We sell gadgets and gifts online under our own brand and want a foldable mini camera quadcopter for first-time flyers.
Most returns in this class come from parcels damaged in the post and from parts broken in the first week.

1. Volume is 200,000 a year. The aim is US$10 ex works with one battery, without hand controller or carton.
2. It carries a fixed forward camera that sends 720p video to a phone over WiFi. There is no other payload.
3. It flies from a 2.4 GHz hand controller and holds its height when the sticks are released.
4. Ready to fly, with blade protection fitted, it is at most 115 × 115 × 35 mm and 35 g.
5. It folds by hand to fit our carton's 60 × 60 × 35 mm pocket. Loose items have a pocket of their own.
6. It flies for 5 minutes on a charge. The customer changes the battery without tools and can't put it in upside down.
7. Against a flat wall, the blades must not touch first. Propellers and blade protection can be replaced without tools.
8. It takes rough handling: 10 N sideways at a rotor against either end of the fold, 10 N upward under an arm, 15 N on the power control and 30 N pushing the battery home.
9. A blocked rotor must not burn out its motor.
10. It can be left switched on, on a table, in a room at 35 °C.
11. Packed, it survives a 1 m drop. The battery must pass the UN 38.3 transport tests.
12. The maker will be a toy and small-electronics contractor with plastic and rubber moulding, die casting, presswork, machining, printing, wire forming and board assembly, and the usual suppliers of motors, cells, camera modules, connectors and fasteners.

# The design

**What five minutes and a small pocket ask for**

Flight time sets the rotor size, and the carton pocket sets how the craft folds. I budget 30 g. Hovering at that weight takes an estimated 7 W with video, which is 7 / 3.7 = 1.9 A from one lithium cell. A 180 mAh cell used to 90 % gives 0.162 × 60 / 1.9 = 5.1 minutes.

A rigid frame would be cheapest. Inside 60 mm, though, its four propellers could be at most 30 mm across. Ideal hover power rises as the diameter falls, so against 42.6 mm propellers the motors would need 1.4 times the power, and flight time would drop below four minutes. The arms must fold.

**Folding like a pinwheel**

The fold axes stand 17.6 mm from both centre planes, and each rotor is 15.4 mm further out. That puts the rotors on a 57 mm square and leaves 14.4 mm between blade circles.

Folding the arms in pairs along two sides is the familiar layout. Here the two rotor axes on a side would end up 35.2 − 2 × 15.4 = 4.4 mm apart, and the motor pods are 8.2 mm across. Instead, all four arms turn anticlockwise, so one pod lies on each side. All four arms are then the same piece, from one mould, which serves the price.

The fold stops at 123°. Parallel to the body's side, at 135°, the pod would cut into the body. At 123° the front pod clears the lens bezel by about 0.25 mm.

**Rotors, motors and the price**

Brushless motors last longer, but each needs a three-phase drive. The price aim decides for brushed coreless motors, 6 × 15 mm, each with a single transistor and direct drive. Opposite corners turn the same way, which takes two propeller moulds.

Each rotor needs an estimated 0.35 mN·m to hover, and the motor is rated at 0.55. Thrust follows torque, so full throttle gives about 30 × 0.55 / 0.35 = 47 g. The whole craft then draws 4 × 0.9 + 0.35 = 3.95 A, and the 25 C cell gives 4.5 A.

The motor's own bearings carry the shaft. The can stands on its brush cap inside the pod, gripped by four crush ribs, and slits in the pod let air in. The polypropylene propeller has a 0.75 mm bore and presses onto the 0.8 mm shaft.

**A hinge without extra pieces**

Each knuckle turns on a 3.3 mm pivot: a stub on the lower shell meets a post from the top shell. One screw from below draws the two together, so the four pivot screws also close the body.

A slit frees the curved wall beside each knuckle, and that wall becomes the detent spring. Its bump drops into one notch when the arm is open and another when it is folded. I estimate 25 mN·m of hold when open. A blocked motor puts only 1.5 mN·m on this axis.

The stops are a heel under the knuckle and a collar on the lug. With 10 N at the rotor they carry 10 × 15.4 / 2.6 = 59 N on about 2.5 mm², or 24 MPa on average. With 10 N up under the foot, the arm sees about 13 MPa where it leaves the knuckle.

**Shells, guards and small pieces**

At this volume the case pieces are injection moulded. ABS suits the shells, arms, covers and battery case, because it is stiff and still allows short springs. Walls are about 1 mm, with draft along the opening direction. The lamp window is smoked polycarbonate.

The guards are polypropylene, since their clips must spread over the pods. Each is a loop reaching 29.6 mm from the rotor. At 24.6 mm it would stand only 1.8 mm outside the blades, whose tips are about 5 mm higher, and beyond 18° of tilt they would strike a wall first. A full ring would cover more, but would add weight at every corner. Rails and a key keep the clip from tipping into the blades, and a lip stops it going on upside down.

**A battery that goes in one way**

The cell is taped into a closed, welded ABS case with 0.65 mm above it to swell. A small board guards against overcharge, deep discharge and shorts.

The case slides in from the tail. A rib in the bay refuses it upside down. A tongue in the bay's floor catches a barb under the case and bends away from the cell. Two sprung contacts enter slots in the front end. Gold-plated phosphor bronze meets nickel-plated brass, and each hairpin leans on the bay's wall, so its solder joint is not the spring's support.

**Boards, heat and wires**

The flight board carries the controller, inertial sensor, barometer, receiver and motor switches. Foam shields the barometer from the rotors' draught, which height hold depends on.

The camera's WiFi board makes 1 W. It sits on a 0.3 mm aluminium channel that leads heat to both side walls, with four vents below and five at the tail. Its aerial runs along the tail, clear of the metal.

Each motor's two 30 AWG leads run inside the arm, pass close round the pivot and rise through the hollow upper lug to a plug. Close to the axis, folding hardly changes their length.

**Building and opening it**

Everything goes into the lower shell from above: spreader, nose with camera and WiFi board, flight board, arms, button, then the top shell. The four pivot screws follow from below, then guards, propellers and battery. For repair the same four screws open the body, and every motor unplugs.

**Check against the brief**

- Volume: suited to moulding and presswork. The battery case's ultrasonic weld isn't among the maker's listed processes and must be confirmed.
- Price: not costed. Brushed motors, one arm for all corners and shared screws serve it.
- Video: a 720p module is chosen; the link is to be tested.
- Control and height hold: to be tested.
- Open size: met, about 113 × 113 × 30 mm with guards, against 115 × 115 × 35.
- Mass: about 30 g by estimate, to be weighed.
- Folded size: met, about 54 × 52 × 30 mm with the blades turned along the sides, against 60 × 60 × 35. The guards must come off first and travel loose, and one pod covers the lens.
- Flight time: 5.1 minutes by calculation, to be tested. If hovering takes over 7.2 W, the craft must get lighter or its cell larger.
- Battery change: met. It needs no tools, and the rib refuses an inverted pack.
- Flat wall: met up to about 50° of tilt by calculation, missed beyond. The guards stand 6.7 mm outside the blades but about 5 mm below their tips, so in a steeper dash the blades lead. A chair leg can still reach a blade between two guards. Since 47 g of thrust can carry 30 g at just about 50°, and both are estimates, the controller must hold the tilt to 35°, which isn't specified yet. That limit and the long guards' weight and flex are to be tested.
- Replacement without tools: met for guards, missed for propellers. Pressing on a propeller may take 40 to 60 N, and pulling it off may take more than the 15 N that the arm cover is sized for, so both are to be tested by hand. Before release the hub must grip a shorter length of the shaft, so that it pulls off below 15 N yet stays on in flight; that length has to be found by trial. The model still has the longer grip.
- Handling loads: to be tested. Arm stresses are moderate against ABS's yield of about 40 MPa, but there are local peaks at the stops, still to be worked out. The battery's 30 N goes into the bay's front wall, and the switch takes the full 15 N: its supplier must rate it for that, or the button needs a stop.
- Blocked rotor: the controller cuts all motors within 0.1 s on excess current; to be tested. At low throttle a block can stay under the 0.6 A trip and heat its motor with more than 0.6 × 3.7 = 2.2 W, so the trip must fall with the throttle.
- Left on at 35 °C: to be tested. The controller switches off after five idle minutes or at 60 °C inside.
- Drop and UN 38.3: to be tested.

One fault stays open in the hinge. A blow of roughly 1.6 N at the pod, against the detent, folds the arm. That spares the arm, but ends the flight. A flat wall can do it through a front guard, 19.8 mm off the fold axis, with 25 / 19.8 = 1.3 N. The detent must hold more, or the arm needs a lock.

design.py (build123d, millimetres) builds the pieces and their assembly, and ends with product, the parts list, where each made piece names the folder of its shop programs. Its other words: bodies: what moves as one, the first standing still; joins: how the copies of a body hold; joints: a tree, each at 0 in the pose drawn; after: joints that move first; holds_by: the pair that keeps a setting, or hand, or load; flexible: thin and springy; stops: copies that meet at the end of a range; followers: pushed along until they touch; cables: drawn only; order: each copy with the way it comes from, and how far; show: about six seconds of the product at work; comes_out: pulls right out; bends: pressed aside as the other moves; limbs: a latch, tab or flap that bends as part of its piece; yearly: how many are made in a year; spec: the ratings, loads, sizes and flows of such a product; drives: what moves each axis; tools: tool points with their payload; balances: it walks, flies, swims or balances; tolerances: datums, sizes and fits that matter, by piece. Part 1 of 2:

FILE: design.py
"""Folding mini camera quadcopter: two shells, four pinwheel arms with coreless motors, clip-on guards and a slide-in battery."""
import math
from functools import cache

from build123d import *


# Layout
HEIGHT = 30
HINGE = 17.6  # fold axes, from both centre planes
HINGE_R = HINGE * math.sqrt(2)
ARM = 15.4  # fold axis to rotor axis
FOLD = 123
CORNERS = (45, 135, 225, 315)
BLADE_ANGLES = (-32, 33, -31, 33)
WALL = 1.05
DRAFT = 0.6
PLAY = 0.1

# Lower shell
BODY = 28.6
INSIDE = 26.5
SEAM_Z = 19.9
BOX_W, BOX_Z, BOX_R, LEDGE_Z = 23.1, 2.8, 0.8, 13.05
DECK_Z, DECK_TOP = 13.55, 14.5
BAY_W, BAY_Z, BAY_END, BAY_R, BAY_DRAFT = 20.8, 3.8, -13.1, 0.6, 0.55
BAY_MOUTH = BODY / 2 + 0.5
CATCH_W, CATCH_ROOT, CATCH_TIP, CATCH_SLIT = 10, 0.5, 10, 0.9  # tongue in the bay's floor, which gives outward
CATCH_EYE_W, CATCH_EYE_L, CATCH_EDGE = 4.6, 3, 8.1
THUMB_W = 14.4  # notch in the bay's floor, ahead of the battery's ridge
KEY_W, KEY_L, KEY_Z = 1, 1.6, 11.1  # rib that refuses an upturned battery
LUG_R, LUG_Z, LUG_TOP = 4.7, 10.8, 12.9
NECK_W, NECK_L, NECK_Z = 5.8, 12, 11.5
NECK_INSIDE, NECK_ROOM = 3.8, 8.5
POCKET_R, SWEEP_PLAY = 3.7, 0.15
PIVOT_D, PIVOT_PLAY, STUB_TOP, LEAD_IN = 3.3, 0.2, 16.8, 0.3
COLLAR_END, HEEL = 190, 68  # the knuckle's heel runs between the two ends of a collar on the lug
LEAF_ROOT, LEAF_GAP, LEAF_TOP = -6.6, 1, 19.75  # the curved wall is the detent's spring
LEAF_GUSSET, LEAF_ROOT_R = (2.2, 3), 0.4
BUMP_ANGLE, BUMP_Z, BUMP_TOP = 290, 14.7, 18.6
BUMP_R, BUMP_FLANK, NOTCH_DEPTH, BUMP_PRELOAD = 0.4, 30, 0.3, 0.25  # the leaf holds the open arm with about 25 mN m
BOSS_D = 3
SCREW_BOSSES = ((-4.9, 10.6), (10.6, -3.6))
PIN_BOSSES = tuple((-x, y) for x, y in SCREW_BOSSES)
PIN_D = 1.2
LEDGE_VENTS, LEDGE_VENT_X, LEDGE_VENT = (0, 4), 12.4, (1.2, 3)  # under both sides
TAIL_VENTS, TAIL_VENT_W, TAIL_VENT_Z = (-5.2, -2.6, 0, 2.6, 5.2), 1.4, (15.2, 18.6)

# Thread-forming screws
SCREW_D, PILOT_D, CLEAR_D = 1.4, 1.1, 1.5
HEAD_D, HEAD_H, HEAD_SEAT = 2.7, 1.16, 12
PIVOT_SCREW, BOARD_SCREW = 8, 4
PILOT_DEPTH = 4.1

# Top shell
CROWN_Z, CROWN_R = 24.9, 110
ROOF = 1
SKIRT_DRAFT, SKIRT_CHAMFER = 6, 0.6
WAIST_R = 5.4
LUG_ROOM_R, LUG_ROOM_BACK = 3, 0.4
LUG_FACET, LUG_FACET_ANGLE = 2.8, 30
LUG_RIB_L, LUG_RIB_W, LUG_RIB_H = 5.2, 1, 0.3
PANEL_W, PANEL_L, PANEL_H, PANEL_R = 24.8, 24, 0.6, 2.8
PANEL_FRONT_R, PANEL_REAR_R = 6.1, 6.3
TONGUE_R, TONGUE_H, TONGUE_FLARE = 4.8, 0.55, -8.5
WINDOW_Y, WINDOW_D, WINDOW_TOP = -4.2, 4.8, 25.35
WINDOW_SEAT, WINDOW_FLANGE = 24.1, 6.4
BUTTON_Y, BUTTON_D, BUTTON_TOP = 10.5, 6, 25.25
BUTTON_BOSS_R, BUTTON_BOSS_TOP, BUTTON_BOSS_END = 5.2, 25.1, 14.7
EAR_SPAN, EAR_W, EAR_TOP = 7.6, 2, 23.8
BUTTON_FLOAT = 0.3  # over the ears, so that the shell never holds the switch down
LEG_Z, LEG_W, LEG_PLAY = 20.3, 1.8, 0.15  # the button's legs straddle the switch, so that it stands while the shell is closed
SYMBOL_R, SYMBOL_W, SYMBOL_DEPTH = 1.7, 0.4, 0.12
TAB_AT, TAB_Z, TAB_TOP = 9.3, 19.4, 22.9  # ribs that locate the shells

# Nose and camera
NOSE_W, NOSE_Y, NOSE_TOP, NOSE_SIDE_Z, NOSE_CHIN, NOSE_R = 15, -16.2, 22.3, 16, 12.3, 1.3
NOSE_FLANGE = 1.1
CAMERA, CAMERA_L = 6, 3.4  # sensor holder
BARREL_D, BARREL_L, GLASS_D = 5.9, 2, 5.2
BEZEL_D, BEZEL_H, BEZEL_CHAMFER = 8.2, 0.25, 0.4
LENS_Z = 17.25
NOSE_PLAY = 0.15
CAMERA_Y = -BODY / 2 - PLAY
CAMERA_BACK = CAMERA_Y + CAMERA_L + 2 * PLAY
NOSE_FACE, HOOK_Z = CAMERA_Y - NOSE_Y, INSIDE / 2 + CAMERA_Y - 0.05

# Arm
ARM_Z, ARM_SPLIT, ARM_TOP, ARM_W = 13, 18.7, 19.7, 4.8
KNUCKLE_R = 3.5
POD_R, POD_Z, POD_TOP = 4.1, 5.8, 24.15
SEAT_L, SEAT_RIB_D, SEAT_GRIP = 8.5, 1.2, 0.1  # four crush ribs grip the motor
RIB_W, RIB_REACH = 3.5, 5.1
FOOT = ((0.7, 1.6, 2), (0, 2.2, 1.4))  # rows: height, set back toward the body, radius
SLIT_W, SLIT_Z, SLIT_TOP, SLIT_ANGLES = 1.4, 6.3, 13.4, (-90, 0, 90)
DUCT_W, DUCT_REACH = 1.3, 4  # lead channel in the rib
SUMP_R, SUMP_Z = 1.9, 3.2  # room under the motor
RIM_PLAY = 0.1  # round the can's rim: the motor stands on its brush cap, which takes the push on the propeller
BARB_W, BARB_H, BARB_Z, BARB_TOP = 1.6, 0.45, 16.3, 17.9
LOOP_W, LOOP_T, LOOP_Z = 4.1, 1.15, 15.3
LOOP_SLIT = 0.8  # frees the cap's front, so that the loop springs from the roof
CAP_HOLE_D, CAP_RING_D, CAP_RING_H, VENT_W, VENT_Z = 3.2, 4.6, 0.2, 2, 20.5
GROOVE_Y, GROOVE_Z = 3.5, 22  # in both sides of the cap, for the guard's rails
LEAD_ANGLE, LEAD_SPAN, LEAD_R = 112, 48, 2.5  # the leads' closed slot beside the pivot
KNUCKLE_Z = DECK_TOP + PLAY  # the knuckle passes over the collar
SPIGOT_L, SPIGOT_H = 1.2, 1.8  # locates the cover in the channel

# Guard
GUARD_R, GUARD_W, GUARD_H, GUARD_Z = 29.6, 1.5, 2.1, 20.5
GUARD_ANGLE, GUARD_ROOT, GUARD_CORNER = 31, 1.2, 3.8
CLIP_Z, CLIP_TOP, CLIP_R, CLIP_GAP = 19.75, 23.9, 5, 6.7
CLIP_GRIP = 0.2  # the clip is moulded this much smaller than the cap
LIP_R, LIP_ANGLE, LIP_T = 2.6, 40, 0.7  # lies on the cap's roof, and refuses an upturned guard
RAIL_L = 4.2
GUARD_KEY_W, GUARD_KEY_L = 1, 0.9  # hooks under the cap's roof

# Coreless motor 6 x 15
MOTOR_D, MOTOR_L, SHAFT_D, SHAFT_L, MOTOR_NOSE_D = 6, 15, 0.8, 5, 2.2
BRUSH_CAP_D, BRUSH_CAP_DEPTH = 5, 0.4  # lies inside the can's rim
CAP_Z, MOTOR_PLAY = POD_TOP - WALL, 0.25
MOTOR_Z = CAP_Z - MOTOR_PLAY

# Propeller
HUB_D, HUB_FOOT_D, HUB_Z = 3.6, 3, 24.5
HUB_BORE, HUB_BAND, HUB_DEPTH = 0.75, 0.03, MOTOR_Z + SHAFT_L - HUB_Z  # tight on the shaft over its whole band; the shaft bottoms in it
# Blade rows: radius, chord in plan, sweep, slope, height of the chord's middle
BLADE = ((1, 2.7, 0, 0.8, 26.8), (3, 4.3, -0.5, 0.62, 26.9), (6, 5.7, -0.8, 0.47, 27), (9, 6.5, -0.8, 0.37, 27.1), (12, 6.9, -0.8, 0.29, 27.2),
         (15, 6.8, -0.7, 0.24, 27.3), (17.5, 6.1, -0.5, 0.2, 27.3), (19.5, 4.7, -0.3, 0.18, 27.4), (20.7, 3, -0.2, 0.17, 27.4), (21.3, 1, -0.1, 0.16, 27.4))
BLADE_CAMBER, BLADE_EDGE = 0.05, 0.22
BLADE_T, BLADE_FULLNESS = 0.72, 6  # the least wall that the mould fills, kept until close to the edges

# Flight board
BOARD, BOARD_T, BOARD_Z, BOARD_R = 24.6, 0.8, 18.5, 1
BOARD_TOP = BOARD_Z + BOARD_T
CAMERA_NOTCH = (7.4, 1.5)  # its edge backs the camera
CABLE_NOTCH = (4.8, 1)
BOARD_HOLE_D, PIN_HOLE_D, TAIL_HOLE_D = 1.6, 1.4, 1.6
AERIAL_AT, AERIAL_HOLE_D = (10, 2), 0.6
SOCKET_MOUTH, VIDEO_MOUTH = 14.3, 8.2
PITCH, SOCKET_L, SOCKET_H, SOCKET_WALL, PLUG_H = 1.2, 4.5, 1.55, 0.5, 1.2  # Molex Pico-EZmate, which mates from above
PLUG_GRIP = 0.02
PLUG_Z = BOARD_TOP + SOCKET_H - PLUG_H / 2
SWITCH, SWITCH_H, SWITCH_TOP, SWITCH_TRAVEL = (4.2, 3.2), 1.9, 2.5, 0.2
BAROMETER_AT = (5.9, 0)
PAD, PAD_T, PAD_R, PAD_SEAT = 4, 4, 0.5, 23.55  # foam under the roof shields the barometer from the rotors' draught

# WiFi board
WIFI, WIFI_T = (16.6, 16), 0.6
SPREADER_W, SPREADER_L, SPREADER_H, SPREADER_T, SPREADER_R = 26.3, 17, 3.6, 0.3, 0.4  # leads the board's heat to both side walls
SPREADER_WINDOW = (8.8, 11.2, 1.3)  # over the vents and round the bosses: from the middle, length, height
WIFI_Z = DECK_TOP + SPREADER_T

# Spring contacts
CONTACT_X, CONTACT_Y, CONTACT_W, CONTACT_T, CONTACT_R = 5.2, -10.95, 2, 0.2, 0.6
TAIL_W, TAIL_L = 1.5, 1.5
CONTACT_NECK, CONTACT_JOG, CONTACT_FOOT_Z, CONTACT_FOOT = 0.8, 45, 4.4, 0.3  # a hairpin, whose back leg lies on the bay's front wall
CONTACT_LEAN, CONTACT_TURN, CONTACT_TIP, CONTACT_TRAVEL = 21, 55, 0.8, 1  # the plate closes it by its travel, for 1.3 N

# Battery module
PACK_W, PACK_FRONT, PACK_REAR, PACK_H, PACK_R = 19.8, BAY_END, 16.3, 8.75, 1
PACK_Z = (BAY_Z + DECK_Z) / 2  # the seam of its halves
PACK_WALL = WALL
DOWEL_AT, DOWEL_D, DOWEL_L = (8.1, -11.75), 1.2, 1.5  # locate the halves for welding
SLOT_W, PLATE_Y = 2.8, -10.5
SLOT_LEAD, SLOT_LEAD_ANGLE = 0.5, 30  # each slot's flared mouth steers its contact in
PLATE, PLATE_T, PLATE_R = (2.4, 5), 0.3, 0.4
PACK_BOARD, PACK_BOARD_T = (17.3, 6.2), 0.8
FLANGE_W, FLANGE_L = 20.9, 1.2
LATCH_PAD_W, LATCH_PAD_Y, LATCH_PAD_H = 7, 6.6, 0.25
LATCH_W, LATCH_BITE, LATCH_PRELOAD, LATCH_HOLD, LATCH_LEAD = 4, 0.85, 0.35, 45, 30  # a rigid barb; 8 to 14 N pull it out
SKID_X, SKID_Y, SKID_W, SKID_L, SKID_H = 7.4, 9.5, 1.6, 7, 0.35
GRIP_W, GRIP_L, GRIP_H = 15, 3.8, 1.2
CELL, CELL_Y, CELL_TAB_X = (17, 23, 6), 3.6, 6.7  # lies on the tray's floor, with a tenth of its thickness to swell

# Leads
LEAD_D = 0.55  # 30 AWG

BOTTOM = (Align.CENTER, Align.CENTER, Align.MIN)
TOP = (Align.CENTER, Align.CENTER, Align.MAX)
FRONT = Plane.XZ  # its levels count toward the nose


def lean(height, angle=DRAFT):
    return abs(height) * math.tan(math.radians(angle))


def extrude_drafted(plan, wide, narrow, angle=DRAFT, on=Plane.XY, mode=Mode.ADD):
    """Extrudes each face of the plan from the level wide to the level narrow, with draft."""
    for face in plan.faces():
        end = Face(face.outer_wire().offset_2d(-lean(narrow - wide, angle), kind=Kind.INTERSECTION))
        loft([on.offset(wide) * face, on.offset(narrow) * end], ruled=True, mode=mode)


def peg(d, wide, narrow, at=(0, 0), angle=DRAFT, mode=Mode.ADD):
    """A round post or core pin that has the diameter d at the level wide."""
    radii = (d / 2, d / 2 - lean(narrow - wide, angle))
    with Locations((*at, min(wide, narrow))):
        Cone(*(radii if wide < narrow else radii[::-1]), abs(narrow - wide), align=BOTTOM, mode=mode)


def rectangle(x0, x1, y0, y1, r=0):
    with BuildSketch() as plan:
        with Locations(((x0 + x1) / 2, (y0 + y1) / 2)):
            RectangleRounded(abs(x1 - x0), abs(y1 - y0), r) if r else Rectangle(abs(x1 - x0), abs(y1 - y0))
    return plan.sketch


def bar(x0, x1, width):
    return rectangle(x0, x1, -width / 2, width / 2)


def square(side, r=0):
    return rectangle(-side / 2, side / 2, -side / 2, side / 2, r)


def polar(r, angle):
    return Vector(r, 0).rotate(Axis.Z, angle)


def sector(inner, outer, start, end):
    """A part of a ring, anticlockwise from the angle start to the angle end."""
    with BuildSketch() as plan:
        with BuildLine():
            arcs = [CenterArc((0, 0), r, start, end - start) for r in (inner, outer)]
            for t in (0, 1):
                Line(arcs[0] @ t, arcs[1] @ t)
        make_face()
    return plan.sketch


def hinges():
    return PolarLocations(HINGE_R, 4, CORNERS[0])


def edges_at(part, z):
    return [e for e in part.edges() if abs(e.bounding_box().min.Z - z) < 0.001 and abs(e.bounding_box().max.Z - z) < 0.001]


# ---------------------------------------------------------------- lower shell

@cache
def lower_lug():
    """One corner, about its fold axis: the neck and the round lug."""
    with BuildPart() as lug:
        peg(2 * LUG_R, SEAM_Z, LUG_Z)
        fillet(edges_at(lug.part, LUG_Z), 0.6)
        extrude_drafted(bar(-NECK_L, 0, NECK_W), SEAM_Z, NECK_Z)
    return lug.part


@cache
def leaf_gap():
    """The slit that frees the neck's wall and the curved wall from the lug's floor, so that they spring as one leaf."""
    side, end = -NECK_INSIDE / 2, -ARM_W / 2 - SWEEP_PLAY - PLAY
    with BuildSketch() as plan:
        add(sector(POCKET_R - LEAF_GAP, POCKET_R, 180, 360))
        add(rectangle(-POCKET_R, 0, side + LEAF_GAP, 0), mode=Mode.SUBTRACT)
        add(rectangle(0, POCKET_R, end + LEAF_GAP, 0), mode=Mode.SUBTRACT)
        add([rectangle(LEAF_ROOT, -KNUCKLE_R + 0.5, side, side + LEAF_GAP), rectangle(KNUCKLE_R - 1, LUG_R + 1, end, end + LEAF_GAP)])
        fillet(plan.vertices().group_by(Axis.X)[0], LEAF_ROOT_R)
    return plan.sketch


@cache
def knuckle_room():
    """All that is cored out of a lug from above: what the arm and its heel sweep, and the way of the leads.
    It leaves the collar, whose two ends stop the heel."""
    side = ARM_W / 2 + SWEEP_PLAY
    with BuildPart() as room:
        with BuildSketch(mode=Mode.PRIVATE) as sweep:
            folded = polar(side, FOLD + 90)
            Polygon((0, -side), (2 * LUG_R, -side), (2 * LUG_R, 2 * LUG_R), folded + polar(2 * LUG_R, FOLD), folded, align=None)
        with BuildSketch(Plane.XY.offset(DECK_TOP), mode=Mode.PRIVATE) as beside_collar:
            add(sweep.sketch)
            offset(amount=-lean(SEAM_Z - DECK_TOP), kind=Kind.INTERSECTION)
            add(sector(1, KNUCKLE_R + PLAY, COLLAR_END, 360))
            add(sector(0.5, KNUCKLE_R, COLLAR_END + HEEL + FOLD - 360, COLLAR_END), mode=Mode.SUBTRACT)
        extrude(beside_collar.sketch, amount=LUG_TOP - DECK_TOP, dir=(0, 0, 1))
        extrude_drafted(sweep.sketch, SEAM_Z, DECK_TOP)
        peg(2 * (KNUCKLE_R + PLAY), SEAM_Z, DECK_TOP)
        extrude_drafted(bar(-NECK_ROOM, 0, NECK_INSIDE), SEAM_Z, DECK_TOP)
        extrude_drafted(leaf_gap(), SEAM_Z, BUMP_Z)
        with BuildSketch(Plane.XY.offset(LEAF_TOP)):
            add(rectangle(LEAF_ROOT, LUG_R + 1, -LUG_R - 1, 0))
        extrude(amount=SEAM_Z - LEAF_TOP)
    return room.part


@cache
def leaf_gusset():
    """Backs the leaf's root, so that it bends over its whole height. The slit's round end runs on up its face."""
    wall = -NECK_INSIDE / 2 - PLAY
    with BuildPart() as gusset:
        with BuildSketch(Plane.YZ.offset(LEAF_ROOT + LEAF_ROOT_R)):
            Polygon((wall, DECK_TOP), (wall + LEAF_GUSSET[0], DECK_TOP), (wall, DECK_TOP + LEAF_GUSSET[1]), align=None)
        extrude(amount=-WALL - LEAF_ROOT_R)
        extrude_drafted(leaf_gap(), SEAM_Z, DECK_TOP, mode=Mode.SUBTRACT)
    return gusset.part


def detent_wedge(tip, back, angle):
    """A round-tipped wedge that points at the fold axis: the leaf's bump, and the notches that take it."""
    flank = math.radians(BUMP_FLANK)
    apex = tip - BUMP_R * (1 / math.cos(flank) - 1)
    with BuildSketch() as plan:
        Polygon((apex, 0), *((back, side * (back - apex) / math.tan(flank)) for side in (-1, 1)), align=None)
        fillet(plan.vertices().sort_by(Axis.X)[0], BUMP_R)
    return Rot(0, 0, angle) * plan.sketch


@cache
def detent_bump():
    """Moulded as the leaf stands when it is free; the knuckle presses it back. The slope on top leads the arm in."""
    tip, outward = KNUCKLE_R - NOTCH_DEPTH - BUMP_PRELOAD - lean(ARM_SPLIT - BUMP_Z), polar(1, BUMP_ANGLE)
    with BuildPart() as bump:
        extrude_drafted(detent_wedge(tip, POCKET_R + 0.1, BUMP_ANGLE), BUMP_Z, BUMP_TOP)
        split(bisect_by=Plane(outward * (KNUCKLE_R - 0.1) + Vector(0, 0, BUMP_TOP), z_dir=Vector(0, 0, 0.6) - outward), keep=Keep.BOTTOM)
    return bump.part


def pivot(end, play=0.0, at=(0, 0), mode=Mode.ADD):
    """One half of the pivot or of its bore; all are narrowest where the lower shell's stub meets the top shell's post."""
    peg(PIVOT_D + play + 2 * lean(end - STUB_TOP), end, STUB_TOP, at, mode=mode)


@cache
def pivot_stub():
    with BuildPart() as stub:
        pivot(LUG_TOP)
        chamfer(edges_at(stub.part, STUB_TOP), LEAD_IN)
    return stub.part


@cache
def lug_holes():
    """From below: the screw's seat, and the slit beside the leaf up to its bump."""
    with BuildPart() as holes:
        peg(HEAD_D + 0.3, LUG_Z, HEAD_SEAT)
        peg(CLEAR_D + 0.1, HEAD_SEAT, STUB_TOP)
        extrude_drafted(leaf_gap(), 2 * BUMP_Z - SEAM_Z, BUMP_Z)
    return holes.part


def bay_mouth():
    return rectangle(-BAY_W / 2, BAY_W / 2, BAY_Z, DECK_Z, BAY_R)


@cache
def battery_bay():
    with BuildPart() as bay:
        extrude_drafted(bay_mouth(), -BAY_MOUTH, -BAY_END, BAY_DRAFT, FRONT)
        extrude_drafted(rectangle(-KEY_W / 2, KEY_W / 2, KEY_Z, DECK_Z + 1), -BAY_END, -BAY_END - KEY_L, on=FRONT, mode=Mode.SUBTRACT)
    return bay.part


@cache
def lower_room():
    """The room above the deck, with the notch for the nose and the openings for the contacts."""
    with BuildPart() as room:
        extrude_drafted(square(INSIDE), SEAM_Z, DECK_TOP)
        for width, back, floor in ((NOSE_W, -INSIDE / 2 + 1, NOSE_SIDE_Z), (CAMERA + 2 * PLAY, CAMERA_BACK, LENS_Z - CAMERA / 2)):
            extrude_drafted(rectangle(-width / 2 - PLAY, width / 2 + PLAY, -BODY / 2 - 1, back), SEAM_Z, floor)
        for x in (-CONTACT_X, CONTACT_X):
            extrude_drafted(rectangle(x - SLOT_W / 2, x + SLOT_W / 2, -INSIDE / 2, PLATE_Y + CONTACT_TRAVEL + 0.5), SEAM_Z, DECK_Z - 0.5)
    return room.part


@cache
def catch_slits():
    """From below: the thumb's notch, the slits that free the catch, and the eye that takes the battery's barb."""
    with BuildPart() as slits:
        with BuildSketch(mode=Mode.PRIVATE) as plan:
            add(rectangle(-THUMB_W / 2, THUMB_W / 2, CATCH_TIP, BODY, 1.2))
            for side in (-1, 1):
                add(rectangle(side * CATCH_W / 2, side * (CATCH_W / 2 + CATCH_SLIT), CATCH_ROOT, CATCH_TIP + 1, 0.35))
            add(rectangle(-CATCH_EYE_W / 2, CATCH_EYE_W / 2, CATCH_EDGE - CATCH_EYE_L, CATCH_EDGE, 0.3))
        extrude_drafted(plan.sketch, BOX_Z, BAY_Z + 0.5)
    return slits.part


@cache
def ledge_vents():
    with BuildPart() as vents:
        with BuildSketch(mode=Mode.PRIVATE) as plan:
            with Locations(*((x, y) for x in (-LEDGE_VENT_X, LEDGE_VENT_X) for y in LEDGE_VENTS)):
                RectangleRounded(*LEDGE_VENT, 0.4)
        extrude_drafted(plan.sketch, LEDGE_Z, DECK_TOP)
    return vents.part


def tail_vent_plan():
    with BuildSketch() as plan:
        for x in TAIL_VENTS:
            add(rectangle(x - TAIL_VENT_W / 2, x + TAIL_VENT_W / 2, *TAIL_VENT_Z, 0.5))
    return plan.sketch


@cache
def tail_vents():
    with BuildPart() as vents:
        extrude_drafted(tail_vent_plan(), -BAY_MOUTH, 0.2 - INSIDE / 2, on=FRONT)
    return vents.part


@cache
def make_lower_shell():
    with BuildPart() as shell:
        extrude_drafted(rectangle(-BOX_W / 2, BOX_W / 2, -BODY / 2, BODY / 2), SEAM_Z, BOX_Z)
        fillet(edges_at(shell.part, BOX_Z), BOX_R)
        extrude_drafted(square(BODY), SEAM_Z, LEDGE_Z)
        with hinges():
            add(lower_lug())
            add(knuckle_room(), mode=Mode.SUBTRACT)
        add([battery_bay(), lower_room(), catch_slits(), ledge_vents(), tail_vents()], mode=Mode.SUBTRACT)
        with hinges():
            add([pivot_stub(), detent_bump(), leaf_gusset()])
            add(lug_holes(), mode=Mode.SUBTRACT)
        for at in SCREW_BOSSES + PIN_BOSSES:  # seats of the flight board
            peg(BOSS_D, DECK_TOP, BOARD_Z, at)
        for at in PIN_BOSSES:
            peg(PIN_D, BOARD_Z, BOARD_TOP, at, 5)
        for at in SCREW_BOSSES:
            peg(PILOT_D + 0.04, BOARD_Z, DECK_TOP, at, mode=Mode.SUBTRACT)
    return shell.part


# ---------------------------------------------------------------- top shell

def crown(rise):
    """The ball whose cap is the top face, raised by rise."""
    with Locations((0, 0, CROWN_Z - CROWN_R)):
        Sphere(CROWN_R + rise, rotation=(0, 90, 0), mode=Mode.INTERSECT)


def top_plan():
    """The square body flows through a waist into each round lug."""
    reach = BODY / 2 + WAIST_R
    centre = Vector(HINGE - math.sqrt((LUG_R + WAIST_R) ** 2 - (reach - HINGE) ** 2), reach)
    waist = centre + (Vector(HINGE, HINGE) - centre).normalized() * WAIST_R
    run = (Vector(BODY / 2, -centre.X), Vector(BODY / 2, centre.X), Vector(waist.Y, waist.X), polar(HINGE_R + LUG_R, 45), waist, Vector(centre.X, BODY / 2))
    with BuildSketch() as plan:
        with BuildLine():
            for turn in range(0, 360, 90):
                p = [point.rotate(Axis.Z, turn) for point in run]
                Line(p[0], p[1])
                RadiusArc(p[1], p[2], WAIST_R)
                ThreePointArc(p[2], p[3], p[4])
                RadiusArc(p[4], p[5], WAIST_R)
        make_face()
    return plan.sketch


def panel_plan():
    """The H-shaped panel, notched for the tongue and the button."""
    with BuildSketch() as plan:
        Rectangle(PANEL_W, PANEL_L)
        with Locations((0, WINDOW_Y - PANEL_L / 2)):
            SlotCenterToCenter(PANEL_L, 2 * PANEL_FRONT_R, rotation=90, mode=Mode.SUBTRACT)
        with Locations((0, PANEL_L / 2 - 0.4)):
            Circle(PANEL_REAR_R, mode=Mode.SUBTRACT)
        fillet([v for v in plan.vertices() if abs(abs(v.Y) - PANEL_L / 2) < 0.001], PANEL_R)
    return plan.sketch


def tongue_plan():
    """The raised tongue widens from the lamp window to the hood over the nose."""
    side = ((TONGUE_R, WINDOW_Y), (TONGUE_R, TONGUE_FLARE), (NOSE_W / 2, -BODY / 2 + 1), (NOSE_W / 2, NOSE_Y))
    with BuildSketch() as plan:
        with BuildLine():
            Polyline(*side, *((-x, y) for x, y in side[::-1]))
            ThreePointArc((-TONGUE_R, WINDOW_Y), (0, WINDOW_Y + TONGUE_R), side[0])
        make_face()
        for (_, y), r in zip(side[1:], (6, 2, NOSE_R)):
            fillet([v for v in plan.vertices() if abs(v.Y - y) < 0.001], r)
    return plan.sketch


def raised(plan, base, rise, edge):
    """A pad that follows the crown, with a round edge."""
    with BuildPart() as pad:
        extrude_drafted(plan, base, CROWN_Z + 2, 1)
        crown(rise)
        fillet(pad.faces().filter_by(GeomType.SPHERE).edges(), edge)
    return pad.part


@cache
def button_boss():
    with BuildPart() as boss:
        with BuildSketch(mode=Mode.PRIVATE) as plan:
            with Locations((0, BUTTON_Y + BUTTON_BOSS_R)):
                SlotCenterToCenter(2 * BUTTON_BOSS_R, 2 * BUTTON_BOSS_R, rotation=90)
            add(square(2 * BUTTON_BOSS_END), mode=Mode.INTERSECT)
            fillet(plan.vertices().group_by(Axis.Y)[-1], 1.3)
        extrude_drafted(plan.sketch, SEAM_Z, BUTTON_BOSS_TOP, 1)
        fillet(edges_at(boss.part, BUTTON_BOSS_TOP), 0.8)
    return boss.part


@cache
def lug_rib():
    with BuildPart() as rib:
        with BuildSketch(mode=Mode.PRIVATE) as plan:
            SlotOverall(LUG_RIB_L, LUG_RIB_W + 0.6)
        extrude_drafted(Pos(HINGE_R) * plan.sketch, SEAM_Z + 1, CROWN_Z - 1, 10)
        crown(LUG_RIB_H)
    return rib.part


@cache
def top_room():
    """All that is cored out of the top shell from below."""
    with BuildPart() as room:
        with BuildSketch(mode=Mode.PRIVATE) as plan:
            add(square(INSIDE - 2 * PLAY))
            with hinges():
                add(bar(-NECK_L, 0, NECK_INSIDE - 2 * PLAY))
                with Locations((-LUG_ROOM_BACK, 0)):
                    Circle(LUG_ROOM_R)
        extrude_drafted(plan.sketch, SEAM_Z, CROWN_Z, SKIRT_DRAFT)
        crown(-ROOF)
        half = NOSE_W / 2 + PLAY
        extrude_drafted(rectangle(-half, half, NOSE_Y - 1, -INSIDE / 2 + 1), SEAM_Z, NOSE_TOP)
        extrude_drafted(rectangle(WALL + PLAY - half, half - WALL - PLAY, NOSE_Y + WALL, -INSIDE / 2 + 1), NOSE_TOP, NOSE_TOP + 0.8)
        peg(BUTTON_D + 0.4, SEAM_Z, BUTTON_BOSS_TOP, (0, BUTTON_Y))
        extrude_drafted(Pos(0, BUTTON_Y) * bar(-EAR_SPAN / 2 - 0.2, EAR_SPAN / 2 + 0.2, EAR_W + 0.4), SEAM_Z, EAR_TOP + BUTTON_FLOAT)
        peg(WINDOW_FLANGE + 0.3, WINDOW_SEAT - 1, WINDOW_SEAT, (0, WINDOW_Y))
        peg(WINDOW_D + 0.12, WINDOW_SEAT, WINDOW_TOP + 0.3, (0, WINDOW_Y))
    return room.part


@cache
def make_top_shell():
    with BuildPart() as shell:
        extrude_drafted(top_plan(), SEAM_Z, CROWN_Z + 0.5, SKIRT_DRAFT)
        crown(0)
        chamfer(shell.faces().filter_by(GeomType.SPHERE).edges(), SKIRT_CHAMFER)
        with PolarLocations(0, 4, CORNERS[0]):
            add(lug_rib())
            with Locations(Location((HINGE_R + LUG_FACET, 0, CROWN_Z - (HINGE_R + LUG_FACET) ** 2 / (2 * CROWN_R)), (0, LUG_FACET_ANGLE, 0))):
                Box(LUG_R, 2 * LUG_R, 2, align=BOTTOM, mode=Mode.SUBTRACT)
        add(raised(panel_plan(), NOSE_TOP, PANEL_H, 0.8))
        add(raised(tongue_plan(), NOSE_TOP, TONGUE_H, 1.1))
        add(button_boss())
        add(top_room(), mode=Mode.SUBTRACT)
        extrude_drafted(Pos(BAROMETER_AT) * square(PAD + 0.2, PAD_R), PAD_SEAT + 0.5, PAD_SEAT, 5)  # flat seat for the foam
        for corner in CORNERS:  # pivot posts
            at = tuple(polar(HINGE_R, corner))[:2]
            pivot(SEAM_Z + 1.6, at=at)
            peg(PILOT_D + 0.04, STUB_TOP, STUB_TOP + PILOT_DEPTH, at, mode=Mode.SUBTRACT)
        chamfer([e for e in edges_at(shell.part, STUB_TOP) if e.radius > PILOT_D], LEAD_IN)
        for turn in range(0, 360, 90):
            for y in (-TAB_AT, TAB_AT):
                extrude_drafted(Rot(0, 0, turn) * Pos(0, y) * bar(BOARD / 2, INSIDE / 2 - 0.04, WALL), TAB_TOP, TAB_Z)
    return shell.part


@cache
def make_lamp_window():
    with BuildPart() as window:
        peg(WINDOW_D, 0, WINDOW_TOP - WINDOW_SEAT)
        chamfer(edges_at(window.part, WINDOW_TOP - WINDOW_SEAT), 0.3)
        peg(WINDOW_FLANGE, -ROOF, 0)
        peg(WINDOW_D - 2 * ROOF, -ROOF, WINDOW_TOP - WINDOW_SEAT - ROOF, mode=Mode.SUBTRACT)
    return window.part


@cache
def make_power_button():
    """A cap with two ears that key and trap it, a stem onto the switch and four legs round it. The ears' top is at z = 0."""
    top, foot, stem = BUTTON_TOP - EAR_TOP, LEG_Z - EAR_TOP, BOARD_TOP + SWITCH_TOP - EAR_TOP
    with BuildPart() as button:
        peg(BUTTON_D, -WALL, top)
        fillet(edges_at(button.part, top), 0.35)
        extrude_drafted(bar(-EAR_SPAN / 2, EAR_SPAN / 2, EAR_W), -WALL, 0)
        peg(SWITCH[1] + 2 * LEG_PLAY, -WALL, top - ROOF, mode=Mode.SUBTRACT)
        for angle in range(0, 360, 90):
            inner = SWITCH[angle % 180 // 90] / 2 + LEG_PLAY
            extrude_drafted(Rot(0, 0, angle) * bar(inner, inner + WALL, LEG_W), -WALL, foot)
        peg(1.5, top - ROOF, stem)
        with BuildSketch(Plane.XY.offset(top)):  # moulded ring and bar for the fingertip
            Circle(SYMBOL_R + SYMBOL_W / 2)
            Circle(SYMBOL_R - SYMBOL_W / 2, mode=Mode.SUBTRACT)
            with Locations((0, SYMBOL_R * 0.7)):
                Rectangle(SYMBOL_R, 2 * SYMBOL_R, mode=Mode.SUBTRACT)
                SlotOverall(SYMBOL_R * 1.3, SYMBOL_W, rotation=90)
        extrude(amount=-SYMBOL_DEPTH, mode=Mode.SUBTRACT)
    return button.part


def shield_plan(inset=0.0):
    """The nose seen from the front, about the lens."""
    half, top, side = NOSE_W / 2 - inset, NOSE_TOP - NOSE_PLAY - inset - LENS_Z, NOSE_SIDE_Z - LENS_Z
    with BuildSketch() as plan:
        with BuildLine():
            Polyline((-half, side - 2), (-half, top), (half, top), (half, side - 2))
            ThreePointArc((half, side - 2), (0, NOSE_CHIN + inset - LENS_Z), (-half, side - 2))
        make_face()
        fillet(plan.vertices().group_by(Axis.Y)[0], 2.3 - inset)
    return plan.sketch


@cache
def make_nose_panel():
    """Built with the lens axis along z, its face on top; z = 0 lies on the body's front wall."""
    side, top = NOSE_SIDE_Z + NOSE_PLAY - LENS_Z, NOSE_TOP - NOSE_PLAY - LENS_Z
    with BuildPart() as nose:
        extrude_drafted(shield_plan(), 0, NOSE_FACE)
        fillet([e for e in edges_at(nose.part, NOSE_FACE) if e.center().Y < top - 0.5], 0.8)
        peg(BEZEL_D, NOSE_FACE, NOSE_FACE + BEZEL_H, angle=45)
        extrude_drafted(shield_plan(WALL), 0, NOSE_FACE - WALL, mode=Mode.SUBTRACT)
        peg(BEZEL_D, NOSE_FACE - WALL, 0)
        peg(BARREL_D + 0.15, 0, NOSE_FACE + BEZEL_H, mode=Mode.SUBTRACT)
        chamfer([e for e in edges_at(nose.part, NOSE_FACE + BEZEL_H) if e.radius < BARREL_D / 2 + 0.2], BEZEL_CHAMFER)
        for way in (-1, 1):  # hooks behind the front wall
            with BuildSketch():
                add(rectangle(way * (NOSE_W / 2 - WALL), way * NOSE_W / 2, side, SEAM_Z - LENS_Z))
            extrude(amount=HOOK_Z)
            with BuildSketch(Plane.XY.offset(HOOK_Z)):
                add(rectangle(way * (NOSE_W / 2 - WALL), way * (NOSE_W / 2 + NOSE_FLANGE), side, SEAM_Z - LENS_Z))
            extrude(amount=-0.9)
    return nose.part


# ---------------------------------------------------------------- arm, about its fold axis; the pod lies along +x

@cache
def seat_rib():
    with BuildPart() as rib:
        Cylinder(SEAT_RIB_D / 2, SEAT_L, align=BOTTOM)
        peg(SEAT_RIB_D, SEAT_L, SEAT_L + 1, angle=15)
    return rib.part


@cache
def arm_room():
    """All that is cored out of the arm from above: the motor's seat, the way of its leads and the upper half of the pivot's bore."""
    floor, seat, channel = MOTOR_Z - MOTOR_L - RIM_PLAY, MOTOR_Z - MOTOR_L + BRUSH_CAP_DEPTH, ARM_W - 2 * WALL
    with BuildPart() as room:
        peg(MOTOR_D + 0.3, ARM_SPLIT, floor, (ARM, 0))
        peg(BRUSH_CAP_D - 2 * RIM_PLAY, floor, seat, (ARM, 0), 5, mode=Mode.SUBTRACT)  # leaves the ring under the brush cap
        for plan in (sector(1, LEAD_R, 0, LEAD_ANGLE + LEAD_SPAN / 2), bar(0, ARM / 2, channel)):
            extrude_drafted(plan, ARM_SPLIT, KNUCKLE_Z + WALL)
        extrude_drafted(bar(POCKET_R + WALL, ARM - DUCT_REACH + 0.1, channel), ARM_SPLIT, ARM_Z + WALL)
        pivot(ARM_SPLIT, PIVOT_PLAY)
        extrude_drafted(bar(ARM - DUCT_REACH - 0.05, ARM, DUCT_W + 0.2), ARM_SPLIT, POD_Z - 1)
        peg(2 * SUMP_R, seat, POD_Z, (ARM, 0))
        peg(2 * (SUMP_R - lean(seat - POD_Z)), POD_Z, SUMP_Z, (ARM, 0), 30)
        peg(MOTOR_D + 0.6, ARM_SPLIT, ARM_SPLIT - 0.6, (ARM, 0), 20)
        with Locations((ARM, 0, floor)), PolarLocations((MOTOR_D - SEAT_GRIP + SEAT_RIB_D) / 2, 4, 45):
            add(seat_rib(), mode=Mode.SUBTRACT)
    return room.part


@cache
def knuckle_relief():
    """From below: the room for the collar, which leaves the heel; the pivot's bore with its lead-in; the detent's two notches."""
    bore = (PIVOT_D + PIVOT_PLAY) / 2
    with BuildPart() as relief:
        with BuildSketch(Plane.XZ.rotated((0, 0, COLLAR_END + HEEL))):
            Polygon((1, ARM_Z), (POCKET_R + 0.05, ARM_Z), (POCKET_R, KNUCKLE_Z), (bore + LEAD_IN, KNUCKLE_Z), (1, KNUCKLE_Z + bore + LEAD_IN - 1), align=None)
        revolve(axis=Axis.Z, revolution_arc=360 - HEEL)
        pivot(ARM_Z, PIVOT_PLAY)
        for angle in (BUMP_ANGLE, BUMP_ANGLE - FOLD):
            extrude_drafted(detent_wedge(KNUCKLE_R - NOTCH_DEPTH - lean(ARM_SPLIT - KNUCKLE_Z), KNUCKLE_R + 0.2, angle), KNUCKLE_Z, ARM_SPLIT)
    return relief.part


@cache
def pod_slit():
    """One of the three slits that cool the motor and let its seat give, about the rotor axis."""
    with BuildPart() as slit:
        extrude_drafted(rectangle(-SLIT_W / 2, SLIT_W / 2, SLIT_Z, SLIT_TOP), POD_R + 0.5, MOTOR_D / 2 - 0.25, on=Plane.YZ)
    return slit.part


def pod_rib():
    """The rib that hides the leads runs down into the heel of the foot."""
    with BuildPart() as rib:
        extrude_drafted(rectangle(ARM - RIB_REACH, ARM - FOOT[0][1], -RIB_W / 2, RIB_W / 2, 0.8), ARM_Z + 0.5, 0)
        fillet(edges_at(rib.part, 0), 0.6)
    return rib.part


@cache
def make_arm():
    with BuildPart() as arm:
        for z, back, r in ((ARM_SPLIT, 0, POD_R), (POD_Z, 0, POD_R - lean(ARM_SPLIT - POD_Z)), *FOOT):  # pod and slanted foot
            with BuildSketch(Plane.XY.offset(z)):
                with Locations((ARM - back, 0)):
                    Circle(r)
        loft(ruled=True)
        add(pod_rib())
        with BuildSketch(mode=Mode.PRIVATE) as plan:
            Circle(KNUCKLE_R)
            add(bar(0, ARM - 1, ARM_W))
        extrude_drafted(plan.sketch, ARM_SPLIT, ARM_Z)
        with BuildSketch(Plane.XZ):  # barb for the cover's loop
            root = ARM + POD_R
            Polygon((root - 0.4, BARB_Z), (root + BARB_H, BARB_Z), (root + BARB_H, BARB_Z + 0.3), (root - 0.05, BARB_TOP), (root - 0.4, BARB_TOP), align=None)
        extrude(amount=BARB_W / 2, both=True)
        add([arm_room(), knuckle_relief()], mode=Mode.SUBTRACT)
        with Locations(*(Location((ARM, 0, 0), angle) for angle in SLIT_ANGLES)):
            add(pod_slit(), mode=Mode.SUBTRACT)
    return arm.part


@cache
def cap_room():
    """The motor's room in the cap, about the rotor axis; z = 0 is the cover's underside."""
    with BuildPart() as room:
        peg(MOTOR_D + 0.2, 0, CAP_Z - ARM_SPLIT)
        peg(CAP_HOLE_D, CAP_Z - ARM_SPLIT, POD_TOP + CAP_RING_H - ARM_SPLIT)
    return room.part


@cache
def cap_windows():
    """Four windows; a slit runs on from each front one, so that the loop hangs from the roof on a long spring."""
    inner, outer, top = MOTOR_D / 2 - 0.25, POD_R + 1, POD_TOP - ARM_SPLIT
    with BuildPart() as windows:
        for angle in CORNERS:
            extrude_drafted(Rot(0, 0, angle) * bar(inner, outer, VENT_W), top, VENT_Z - ARM_SPLIT)
        for side in (-1, 1):
            extrude_drafted(Rot(0, 0, side * CORNERS[0]) * rectangle(inner, outer, -side * VENT_W / 2, side * (LOOP_SLIT - VENT_W / 2)), top, 0)
    return windows.part


@cache
def cap_openings(reach=POD_R + 2):
    """From the front: the loop's eye, the slot for the guard's key, and the grooves for its rails."""
    key, eye, roof = GUARD_KEY_W / 2 + PLAY, BARB_W / 2 + PLAY, CAP_Z - ARM_SPLIT
    cuts = [(POD_R - 0.5, rectangle(-eye, eye, BARB_Z - PLAY - ARM_SPLIT, BARB_TOP + PLAY - ARM_SPLIT)),
            (MOTOR_D / 2 - 0.25, rectangle(-key, key, ARM_TOP - ARM_SPLIT, roof)),
            *((-RAIL_L / 2 - 0.3, rectangle(side * GROOVE_Y, side * (POD_R + 0.5), GROOVE_Z - ARM_SPLIT, roof)) for side in (-1, 1))]
    with BuildPart() as openings:
        for start, section in cuts:
            extrude(Plane.YZ.offset(start) * section, amount=reach - start, dir=(1, 0, 0))
    return openings.part


@cache
def make_arm_cover():
    """Lid of the arm, with the cap over the motor and the snap loop."""
    thick, top, root = ARM_TOP - ARM_SPLIT, POD_TOP - ARM_SPLIT, ARM + POD_R
    with BuildPart() as cover:
        with BuildSketch():
            Circle(KNUCKLE_R)
            add(bar(0, ARM - 1, ARM_W))
            Circle(PIVOT_D / 2 + PIVOT_PLAY, mode=Mode.SUBTRACT)
        extrude(amount=thick)
        chamfer(cover.edges().filter_by(GeomType.CIRCLE).group_by(SortBy.RADIUS)[0].sort_by(Axis.Z)[-1], LEAD_IN)
        extrude(sector(1, LEAD_R, LEAD_ANGLE - LEAD_SPAN / 2, LEAD_ANGLE + LEAD_SPAN / 2), amount=thick, dir=(0, 0, 1), mode=Mode.SUBTRACT)
        peg(2 * POD_R, 0, top, (ARM, 0))
        chamfer(edges_at(cover.part, top), 0.25)
        peg(CAP_RING_D, top, top + CAP_RING_H, (ARM, 0), 30)
        extrude_drafted(bar(ARM - DUCT_REACH - SPIGOT_L, ARM - DUCT_REACH + 0.05, ARM_W - 2 * WALL - PLAY), 0, -SPIGOT_H, 1)
        extrude_drafted(bar(root + 0.03, root + 0.03 + LOOP_T, LOOP_W), 0, LOOP_Z - ARM_SPLIT)
        with BuildSketch():
            add(bar(root - 1, root + 0.03 + LOOP_T, LOOP_W))
        extrude(amount=thick)
        with Locations((ARM, 0)):
            add([cap_windows(), cap_room(), cap_openings()], mode=Mode.SUBTRACT)
    return cover.part


def loop_plan(inset):
    """The sector that the guard's bar runs round."""
    apex = Vector(inset / math.sin(math.radians(GUARD_ANGLE)) - GUARD_ROOT / math.tan(math.radians(GUARD_ANGLE)), 0)
    with BuildSketch() as plan:
        Circle(GUARD_R - inset)
        Polygon(apex, apex + polar(2 * GUARD_R, -GUARD_ANGLE), apex + polar(2 * GUARD_R, GUARD_ANGLE), align=None, mode=Mode.INTERSECT)
        fillet([v for v in plan.vertices() if abs(v.Y) > POD_R], GUARD_CORNER - inset)
        add(bar(2, 2 * GUARD_R, 2 * GUARD_R), mode=Mode.INTERSECT)
    return plan.sketch


@cache
def make_guard():
    """About the rotor axis; z = 0 is the underside of the clip."""
    low, top, lip = GUARD_Z - CLIP_Z, CLIP_TOP - CLIP_Z, POD_TOP + PLAY - CLIP_Z
    with BuildPart() as guard:
        with BuildSketch(Plane.XY.offset(low)):
            add(loop_plan(0))
            add(loop_plan(GUARD_W), mode=Mode.SUBTRACT)
        extrude(amount=GUARD_H)
        fillet(edges_at(guard.part, low + GUARD_H), 0.35)
        peg(2 * CLIP_R, low, top)
        peg(2 * CLIP_R, low, 0)
        extrude_drafted(sector(LIP_R, CLIP_R - lean(top - low), -LIP_ANGLE, LIP_ANGLE), top, lip + LIP_T)
        chamfer(edges_at(guard.part, lip + LIP_T), 0.2)
        peg(2 * POD_R - CLIP_GRIP, 0, lip, mode=Mode.SUBTRACT)
        with BuildSketch(mode=Mode.PRIVATE) as mouth:  # jaws with a lead-in
            jaw = math.sqrt(POD_R ** 2 - (CLIP_GAP / 2) ** 2)
            Polygon((0, CLIP_GAP / 2), (-jaw - 0.3, CLIP_GAP / 2), (-CLIP_R - 1, CLIP_GAP / 2 + 1.6), (-CLIP_R - 1, -CLIP_GAP / 2 - 1.6), (-jaw - 0.3, -CLIP_GAP / 2), (0, -CLIP_GAP / 2), align=None)
        extrude_drafted(mouth.sketch, top, 0, mode=Mode.SUBTRACT)
        with BuildSketch(Plane.XY.offset(lip)):  # the mould forms the key's top through the lip
            add(bar(0, POD_R - CLIP_GRIP, GUARD_KEY_W))
        extrude(amount=LIP_T, mode=Mode.SUBTRACT)
        with BuildSketch(Plane.XZ):
            tip, hook = POD_R - GUARD_KEY_L, CAP_Z - PLAY - CLIP_Z
            Polygon((tip + 0.15, 0), (POD_R + 0.3, 0), (POD_R + 0.3, hook), (tip + 0.2, hook), (tip, hook - 0.2), (tip, 0.15), align=None)
        extrude(amount=GUARD_KEY_W / 2, both=True)
        with BuildSketch(Plane.XY.offset(GROOVE_Z + PLAY - CLIP_Z)):  # rails in the cap's grooves keep the jaws from lifting
            for side in (-1, 1):
                add(rectangle(-RAIL_L / 2, RAIL_L / 2, side * (GROOVE_Y + PLAY), side * POD_R))
        extrude(amount=CAP_Z - GROOVE_Z - 2 * PLAY)
    return guard.part


# ---------------------------------------------------------------- propellers, about the hub's underside

def blade_section(r, chord, sweep, slope, z):
    """A cambered section across the blade, which runs out to fine edges; the leading edge is the high one, toward +y."""
    stations = [-math.cos(math.pi * n / 8) for n in range(9)]
    with BuildSketch(Plane.YZ.offset(r)) as section:
        with BuildLine():
            sides = []
            for side in (-1, 1):
                points = []
                for s in stations:
                    middle = z - HUB_Z + s * slope * chord / 2 + BLADE_CAMBER * chord * (1 - s * s)
                    thick = (BLADE_T - (BLADE_T - BLADE_EDGE) * s ** BLADE_FULLNESS) * math.hypot(1, slope)
                    points.append((sweep + s * chord / 2, middle + side * thick / 2))
                sides.append(Spline(*points))
            for end in (0, 1):
                Line(sides[0] @ end, sides[1] @ end)
        make_face()
    return section.sketch


@cache
def make_propeller_a():
    """Turns anticlockwise seen from above."""
    with BuildPart() as blade:
        loft([blade_section(*row) for row in BLADE])
    with BuildPart() as propeller:
        with BuildSketch(Plane.XZ):
            shoulder, foot_r = HEIGHT - HUB_Z - HUB_D / 2, HUB_FOOT_D / 2
            with BuildLine():
                Polyline((0, HEIGHT - HUB_Z), (0, HUB_DEPTH), (HUB_BORE / 2, HUB_DEPTH), (HUB_BORE / 2, 0.2), (HUB_BORE / 2 + 0.2, 0), (foot_r - 0.2, 0), (foot_r, 0.2), (HUB_D / 2, shoulder))
                RadiusArc((HUB_D / 2, shoulder), (0, HEIGHT - HUB_Z), -HUB_D / 2)
            make_face()
        revolve(axis=Axis.Z)
        with PolarLocations(0, 2, 0):
            add(blade.part)
    return propeller.part


@cache
def make_propeller_b():
    with BuildPart() as propeller:
        add(mirror(make_propeller_a(), Plane.XZ, mode=Mode.PRIVATE))
    return propeller.part


# ---------------------------------------------------------------- flight board and its contacts

def board_plan():
    with BuildSketch() as plan:
        Rectangle(BOARD, BOARD)
        with Locations((0, -BOARD / 2)):
            Rectangle(CAMERA_NOTCH[0], 2 * CAMERA_NOTCH[1], mode=Mode.SUBTRACT)
        with Locations((-BOARD / 2, 0)):
            Rectangle(2 * CABLE_NOTCH[1], CABLE_NOTCH[0], mode=Mode.SUBTRACT)
        fillet([v for v in plan.vertices() if min(abs(v.X), abs(v.Y)) > BOARD / 2 - 0.001], BOARD_R)
        fillet([v for v in plan.vertices() if max(abs(v.X), abs(v.Y)) < BOARD / 2 - 0.001], 0.5)
    return plan.sketch


@cache
def make_flight_board():
    with BuildPart() as board:
        extrude(board_plan(), amount=BOARD_T)
        tails = [(x, CONTACT_Y) for x in (-CONTACT_X, CONTACT_X)]
        for places, d in ((SCREW_BOSSES, BOARD_HOLE_D), (PIN_BOSSES, PIN_HOLE_D), (tails, TAIL_HOLE_D), ([AERIAL_AT], AERIAL_HOLE_D)):
            with Locations(*places):
                Hole(d / 2)
    return board.part

def contact_bends():
    """From the board downward: the turn of each bend of the contact, and the straight before it."""
    r, jog = CONTACT_R + CONTACT_T / 2, math.radians(CONTACT_JOG)
    back = BAY_END + CONTACT_T / 2
    slant = (CONTACT_Y - back - 2 * r * (1 - math.cos(jog))) / math.sin(jog)
    leg = BOARD_Z - CONTACT_NECK - 2 * r * math.sin(jog) - slant * math.cos(jog) - r - CONTACT_FOOT_Z
    crest = PLATE_Y + CONTACT_TRAVEL - CONTACT_T / 2
    rise = (crest - back - CONTACT_FOOT - 2 * r) / math.sin(math.radians(CONTACT_LEAN))
    return ((CONTACT_NECK, CONTACT_JOG), (slant, -CONTACT_JOG), (leg, -90), (CONTACT_FOOT, CONTACT_LEAN - 90), (rise, -CONTACT_TURN))


@cache
def make_spring_contact():
    """Lies as it is stamped: the tail toward +y, the leg toward -y, the crest toward +z."""
    with BuildPart() as contact:
        with BuildSketch(Plane.YZ):
            with BuildLine() as middle:
                run = Line((TAIL_L, CONTACT_T / 2), (0, CONTACT_T / 2))
                for length, turn in contact_bends():
                    straight = Line(run @ 1, run @ 1 + (run % 1) * length)
                    run = JernArc(straight @ 1, straight % 1, CONTACT_R + CONTACT_T / 2, turn)
                Line(run @ 1, run @ 1 + (run % 1) * CONTACT_TIP)
            trace(middle.line, CONTACT_T)
        extrude(amount=CONTACT_W / 2, both=True)
        with BuildSketch():
            add(rectangle(-CONTACT_W, CONTACT_W, 0, TAIL_L))
            add(rectangle(-TAIL_W / 2, TAIL_W / 2, 0, TAIL_L), mode=Mode.SUBTRACT)
        extrude(amount=CONTACT_T, mode=Mode.SUBTRACT)
    return contact.part


@cache
def make_barometer_pad():
    with BuildPart() as pad:
        extrude(square(PAD, PAD_R), amount=PAD_T)
    return pad.part


@cache
def make_heat_spreader():
    """A shallow channel on the deck, whose flanges lie against the side walls."""
    start, length, height = SPREADER_WINDOW
    with BuildPart() as spreader:
        with BuildSketch(FRONT):
            for inset, mode in ((0, Mode.ADD), (SPREADER_T, Mode.SUBTRACT)):
                add(rectangle(inset - SPREADER_W / 2, SPREADER_W / 2 - inset, inset, 2 * SPREADER_H, SPREADER_R + SPREADER_T - inset), mode=mode)
            add(rectangle(-SPREADER_W, SPREADER_W, 0, SPREADER_H), mode=Mode.INTERSECT)
        extrude(amount=SPREADER_L / 2, both=True)
        with BuildSketch():
            for side in (-1, 1):
                add(rectangle(side * start, side * SPREADER_W, -length / 2, length / 2, 0.6))
        extrude(amount=height, mode=Mode.SUBTRACT)
    return spreader.part


# ---------------------------------------------------------------- battery module; z = 0 is the seam of its halves

@cache
def pack_room(way):
    """The room in the half that lies toward way: for the cell, the board and the contact plates."""
    depth, half, board = way * (PACK_H / 2 - PACK_WALL), PACK_W / 2 - PACK_WALL, PLATE_Y + PLATE_T
    lobe = CONTACT_X - SLOT_W / 2 - PACK_WALL
    with BuildPart() as room:
        with BuildSketch(mode=Mode.PRIVATE) as plan:
            add(rectangle(-half, half, board - 2 * PLAY, PACK_REAR - PACK_WALL))
            fillet(plan.vertices().group_by(Axis.Y)[-1], 0.4)
            add(rectangle(-lobe, lobe, PACK_FRONT + PACK_WALL, board))
            with Locations((-half, 0), (half, 0)):  # ribs behind the board
                add(rectangle(-0.9, 0.9, board + PACK_BOARD_T + 0.04, board + PACK_BOARD_T + PLAY + PACK_WALL), mode=Mode.SUBTRACT)
        extrude_drafted(plan.sketch, 0, depth)
        for x in (-CONTACT_X, CONTACT_X):
            extrude_drafted(rectangle(x - SLOT_W / 2, x + SLOT_W / 2, PLATE_Y - 0.3, PLATE_Y + 1), 0, depth)
    return room.part


def pack_flange(face):
    """The rear end stands proud at both sides, for the fingertips."""
    with BuildPart() as flange:
        extrude_drafted(rectangle(-FLANGE_W / 2, FLANGE_W / 2, PACK_REAR - FLANGE_L, PACK_REAR, 0.4), 0, face)
        chamfer(edges_at(flange.part, face), 0.25)
    return flange.part


def slot_plan():
    """A slot for one contact, from the plate out through its flared mouth."""
    half, throat = SLOT_W / 2, PACK_FRONT + lean(SLOT_LEAD, 90 - SLOT_LEAD_ANGLE)
    side = ((half + 2 * SLOT_LEAD, 2 * PACK_FRONT - throat), (half, throat), (half, PLATE_Y))
    with BuildSketch() as plan:
        Polygon(*side, *((-x, y) for x, y in side[::-1]), align=None)
    return plan.sketch


def pack_half(way):
    """The shape that tray and lid share."""
    face = way * PACK_H / 2
    with BuildPart() as half:
        with BuildSketch(mode=Mode.PRIVATE) as plan:
            add(rectangle(-PACK_W / 2, PACK_W / 2, PACK_FRONT, PACK_REAR - FLANGE_L / 2))
            fillet(plan.vertices().group_by(Axis.Y)[0], PACK_R + 0.2)
        extrude_drafted(plan.sketch, 0, face)
        fillet([e for e in edges_at(half.part, face) if e.center().Y < PACK_REAR - FLANGE_L], PACK_R)
        add(pack_flange(face))
        add(pack_room(way), mode=Mode.SUBTRACT)
        for x in (-CONTACT_X, CONTACT_X):
            extrude_drafted(Pos(x) * slot_plan(), face, 0, mode=Mode.SUBTRACT)
    return half.part


@cache
def make_battery_tray():
    """The lower half. Its floor is closed and rigid: it carries the barb for the bay's catch, on a pad, and the ridge for the thumbnail."""
    face = -PACK_H / 2
    edge = BAY_Z + lean(BAY_MOUTH - CATCH_EDGE, BAY_DRAFT) - PACK_Z
    crest, heel = edge - LATCH_BITE, CATCH_EDGE - lean(LATCH_BITE - LATCH_PRELOAD, 90 - LATCH_HOLD)
    with BuildPart() as tray:
        add(pack_half(-1))
        for side in (-1, 1):
            peg(DOWEL_D, 0, DOWEL_L, (side * DOWEL_AT[0], DOWEL_AT[1]), 2)
        extrude_drafted(rectangle(-LATCH_PAD_W / 2, LATCH_PAD_W / 2, LATCH_PAD_Y, PACK_REAR - FLANGE_L, 1), face, face - LATCH_PAD_H, 20)
        with BuildSketch(Plane.YZ):
            toe = heel - 0.3
            Polygon((toe - lean(crest - face, 90 - LATCH_LEAD), face), (toe, crest), (heel, crest), (heel + lean(crest - face, 90 - LATCH_HOLD), face), align=None)
        extrude(amount=LATCH_W / 2, both=True)
        with BuildSketch(mode=Mode.PRIVATE) as ridge:
            with BuildLine():
                back, front = PACK_REAR - 0.35, PACK_REAR - GRIP_L
                ThreePointArc((-GRIP_W / 2, back - 0.4), (0, front), (GRIP_W / 2, back - 0.4))
                Polyline((GRIP_W / 2, back - 0.4), (GRIP_W / 2, back), (-GRIP_W / 2, back), (-GRIP_W / 2, back - 0.4))
            make_face()
        extrude_drafted(ridge.sketch, face, face - GRIP_H, 3)
    return tray.part


@cache
def make_battery_lid():
    with BuildPart() as lid:
        add(pack_half(1))
        for side in (-1, 1):
            peg(DOWEL_D + PLAY, 0, PACK_H / 2 - PACK_WALL, (side * DOWEL_AT[0], DOWEL_AT[1]), mode=Mode.SUBTRACT)
        for x in (-SKID_X, SKID_X):  # skids under the deck take the catch's push
            extrude_drafted(Pos(x, SKID_Y) * bar(-SKID_W / 2, SKID_W / 2, SKID_L), PACK_H / 2, PACK_H / 2 + SKID_H, 50)
        extrude_drafted(key_notch(), PACK_H / 2, KEY_Z - PACK_Z - 0.3, mode=Mode.SUBTRACT)
    return lid.part


def key_notch():
    return rectangle(-KEY_W / 2 - 0.3, KEY_W / 2 + 0.3, PACK_FRONT - 1, PACK_FRONT + KEY_L + 0.3)


@cache
def make_protection_board():
    with BuildPart() as board:
        extrude(bar(-PACK_BOARD[0] / 2, PACK_BOARD[0] / 2, PACK_BOARD[1]), amount=PACK_BOARD_T)
    return board.part


@cache
def make_contact_plate():
    with BuildPart() as plate:
        extrude(rectangle(-PLATE[0] / 2, PLATE[0] / 2, -PLATE[1] / 2, PLATE[1] / 2, PLATE_R), amount=PLATE_T)
    return plate.part


# ---------------------------------------------------------------- bought units

@cache
def make_cell():
    """Pouch cell about its middle, with two tabs that are folded onto the protection board."""
    board = PLATE_Y + PLATE_T + PACK_BOARD_T - CELL_Y
    with BuildPart() as cell:
        Box(*CELL)
        fillet(cell.edges().filter_by(Axis.Y), 0.3 * CELL[2])
        fillet(cell.faces().sort_by(Axis.Y)[-1].edges(), 0.12 * CELL[2])
        for x in (-CELL_TAB_X, CELL_TAB_X):
            with Locations((x, board, 0)):
                Box(1.6, -CELL[1] / 2 - board, 0.2, align=(Align.CENTER, Align.MIN, Align.CENTER))
                Box(1.6, 0.2, 1.6, align=(Align.CENTER, Align.MIN, Align.MAX))
    return cell.part


@cache
def make_screw(length):
    """Pan-head screw for plastics; the face that bears is at z = 0."""
    with BuildPart() as screw:
        with BuildSketch(Plane.XZ):
            Polygon((0, -length), (0.15, -length), (SCREW_D / 2, 0.8 * SCREW_D - length), (SCREW_D / 2, 0), (HEAD_D / 2, 0), (HEAD_D / 2, HEAD_H), (0, HEAD_H), align=None)
        revolve(axis=Axis.Z)
        fillet(edges_at(screw.part, HEAD_H), 0.55)
        with BuildSketch(Plane.XY.offset(HEAD_H)):
            Rectangle(1.4, 0.3)
            Rectangle(0.3, 1.4)
        extrude(amount=-0.6, mode=Mode.SUBTRACT)
    return screw.part


def plug_plan(poles, grip=0.0):
    """A Pico-EZmate plug from above: its shoulders key it, and its leads leave through the neck at x = 0."""
    with BuildSketch() as plan:
        add(bar(SOCKET_WALL - SOCKET_L - grip, grip - SOCKET_WALL, poles * PITCH + 0.8 + 2 * grip))
        add(bar(-1, 0, poles * PITCH - 0.2))
    return plan.sketch


@cache
def make_socket(poles):
    """Open on top; the leads leave at x = 0, toward +x."""
    with BuildPart() as socket:
        Box(SOCKET_L, poles * PITCH + 1.8, SOCKET_H, align=(Align.MAX, Align.CENTER, Align.MIN))
        extrude(Plane.XY.offset(SOCKET_H) * plug_plan(poles), amount=-PLUG_H, mode=Mode.SUBTRACT)
        with Locations((-SOCKET_L, 0, 0)), GridLocations(0, PITCH, 1, poles):
            Box(0.2, 0.4, 0.2, align=(Align.MAX, Align.CENTER, Align.MIN))
    return socket.part


@cache
def make_plug(poles):
    with BuildPart() as plug:
        extrude(Plane.XY.offset(SOCKET_H) * plug_plan(poles, PLUG_GRIP), amount=-PLUG_H)
        with Locations((-SOCKET_L / 2, 0, SOCKET_H)), GridLocations(0, PITCH, 1, poles):
            Box(1, 0.6, 0.2, align=TOP, mode=Mode.SUBTRACT)
    return plug.part
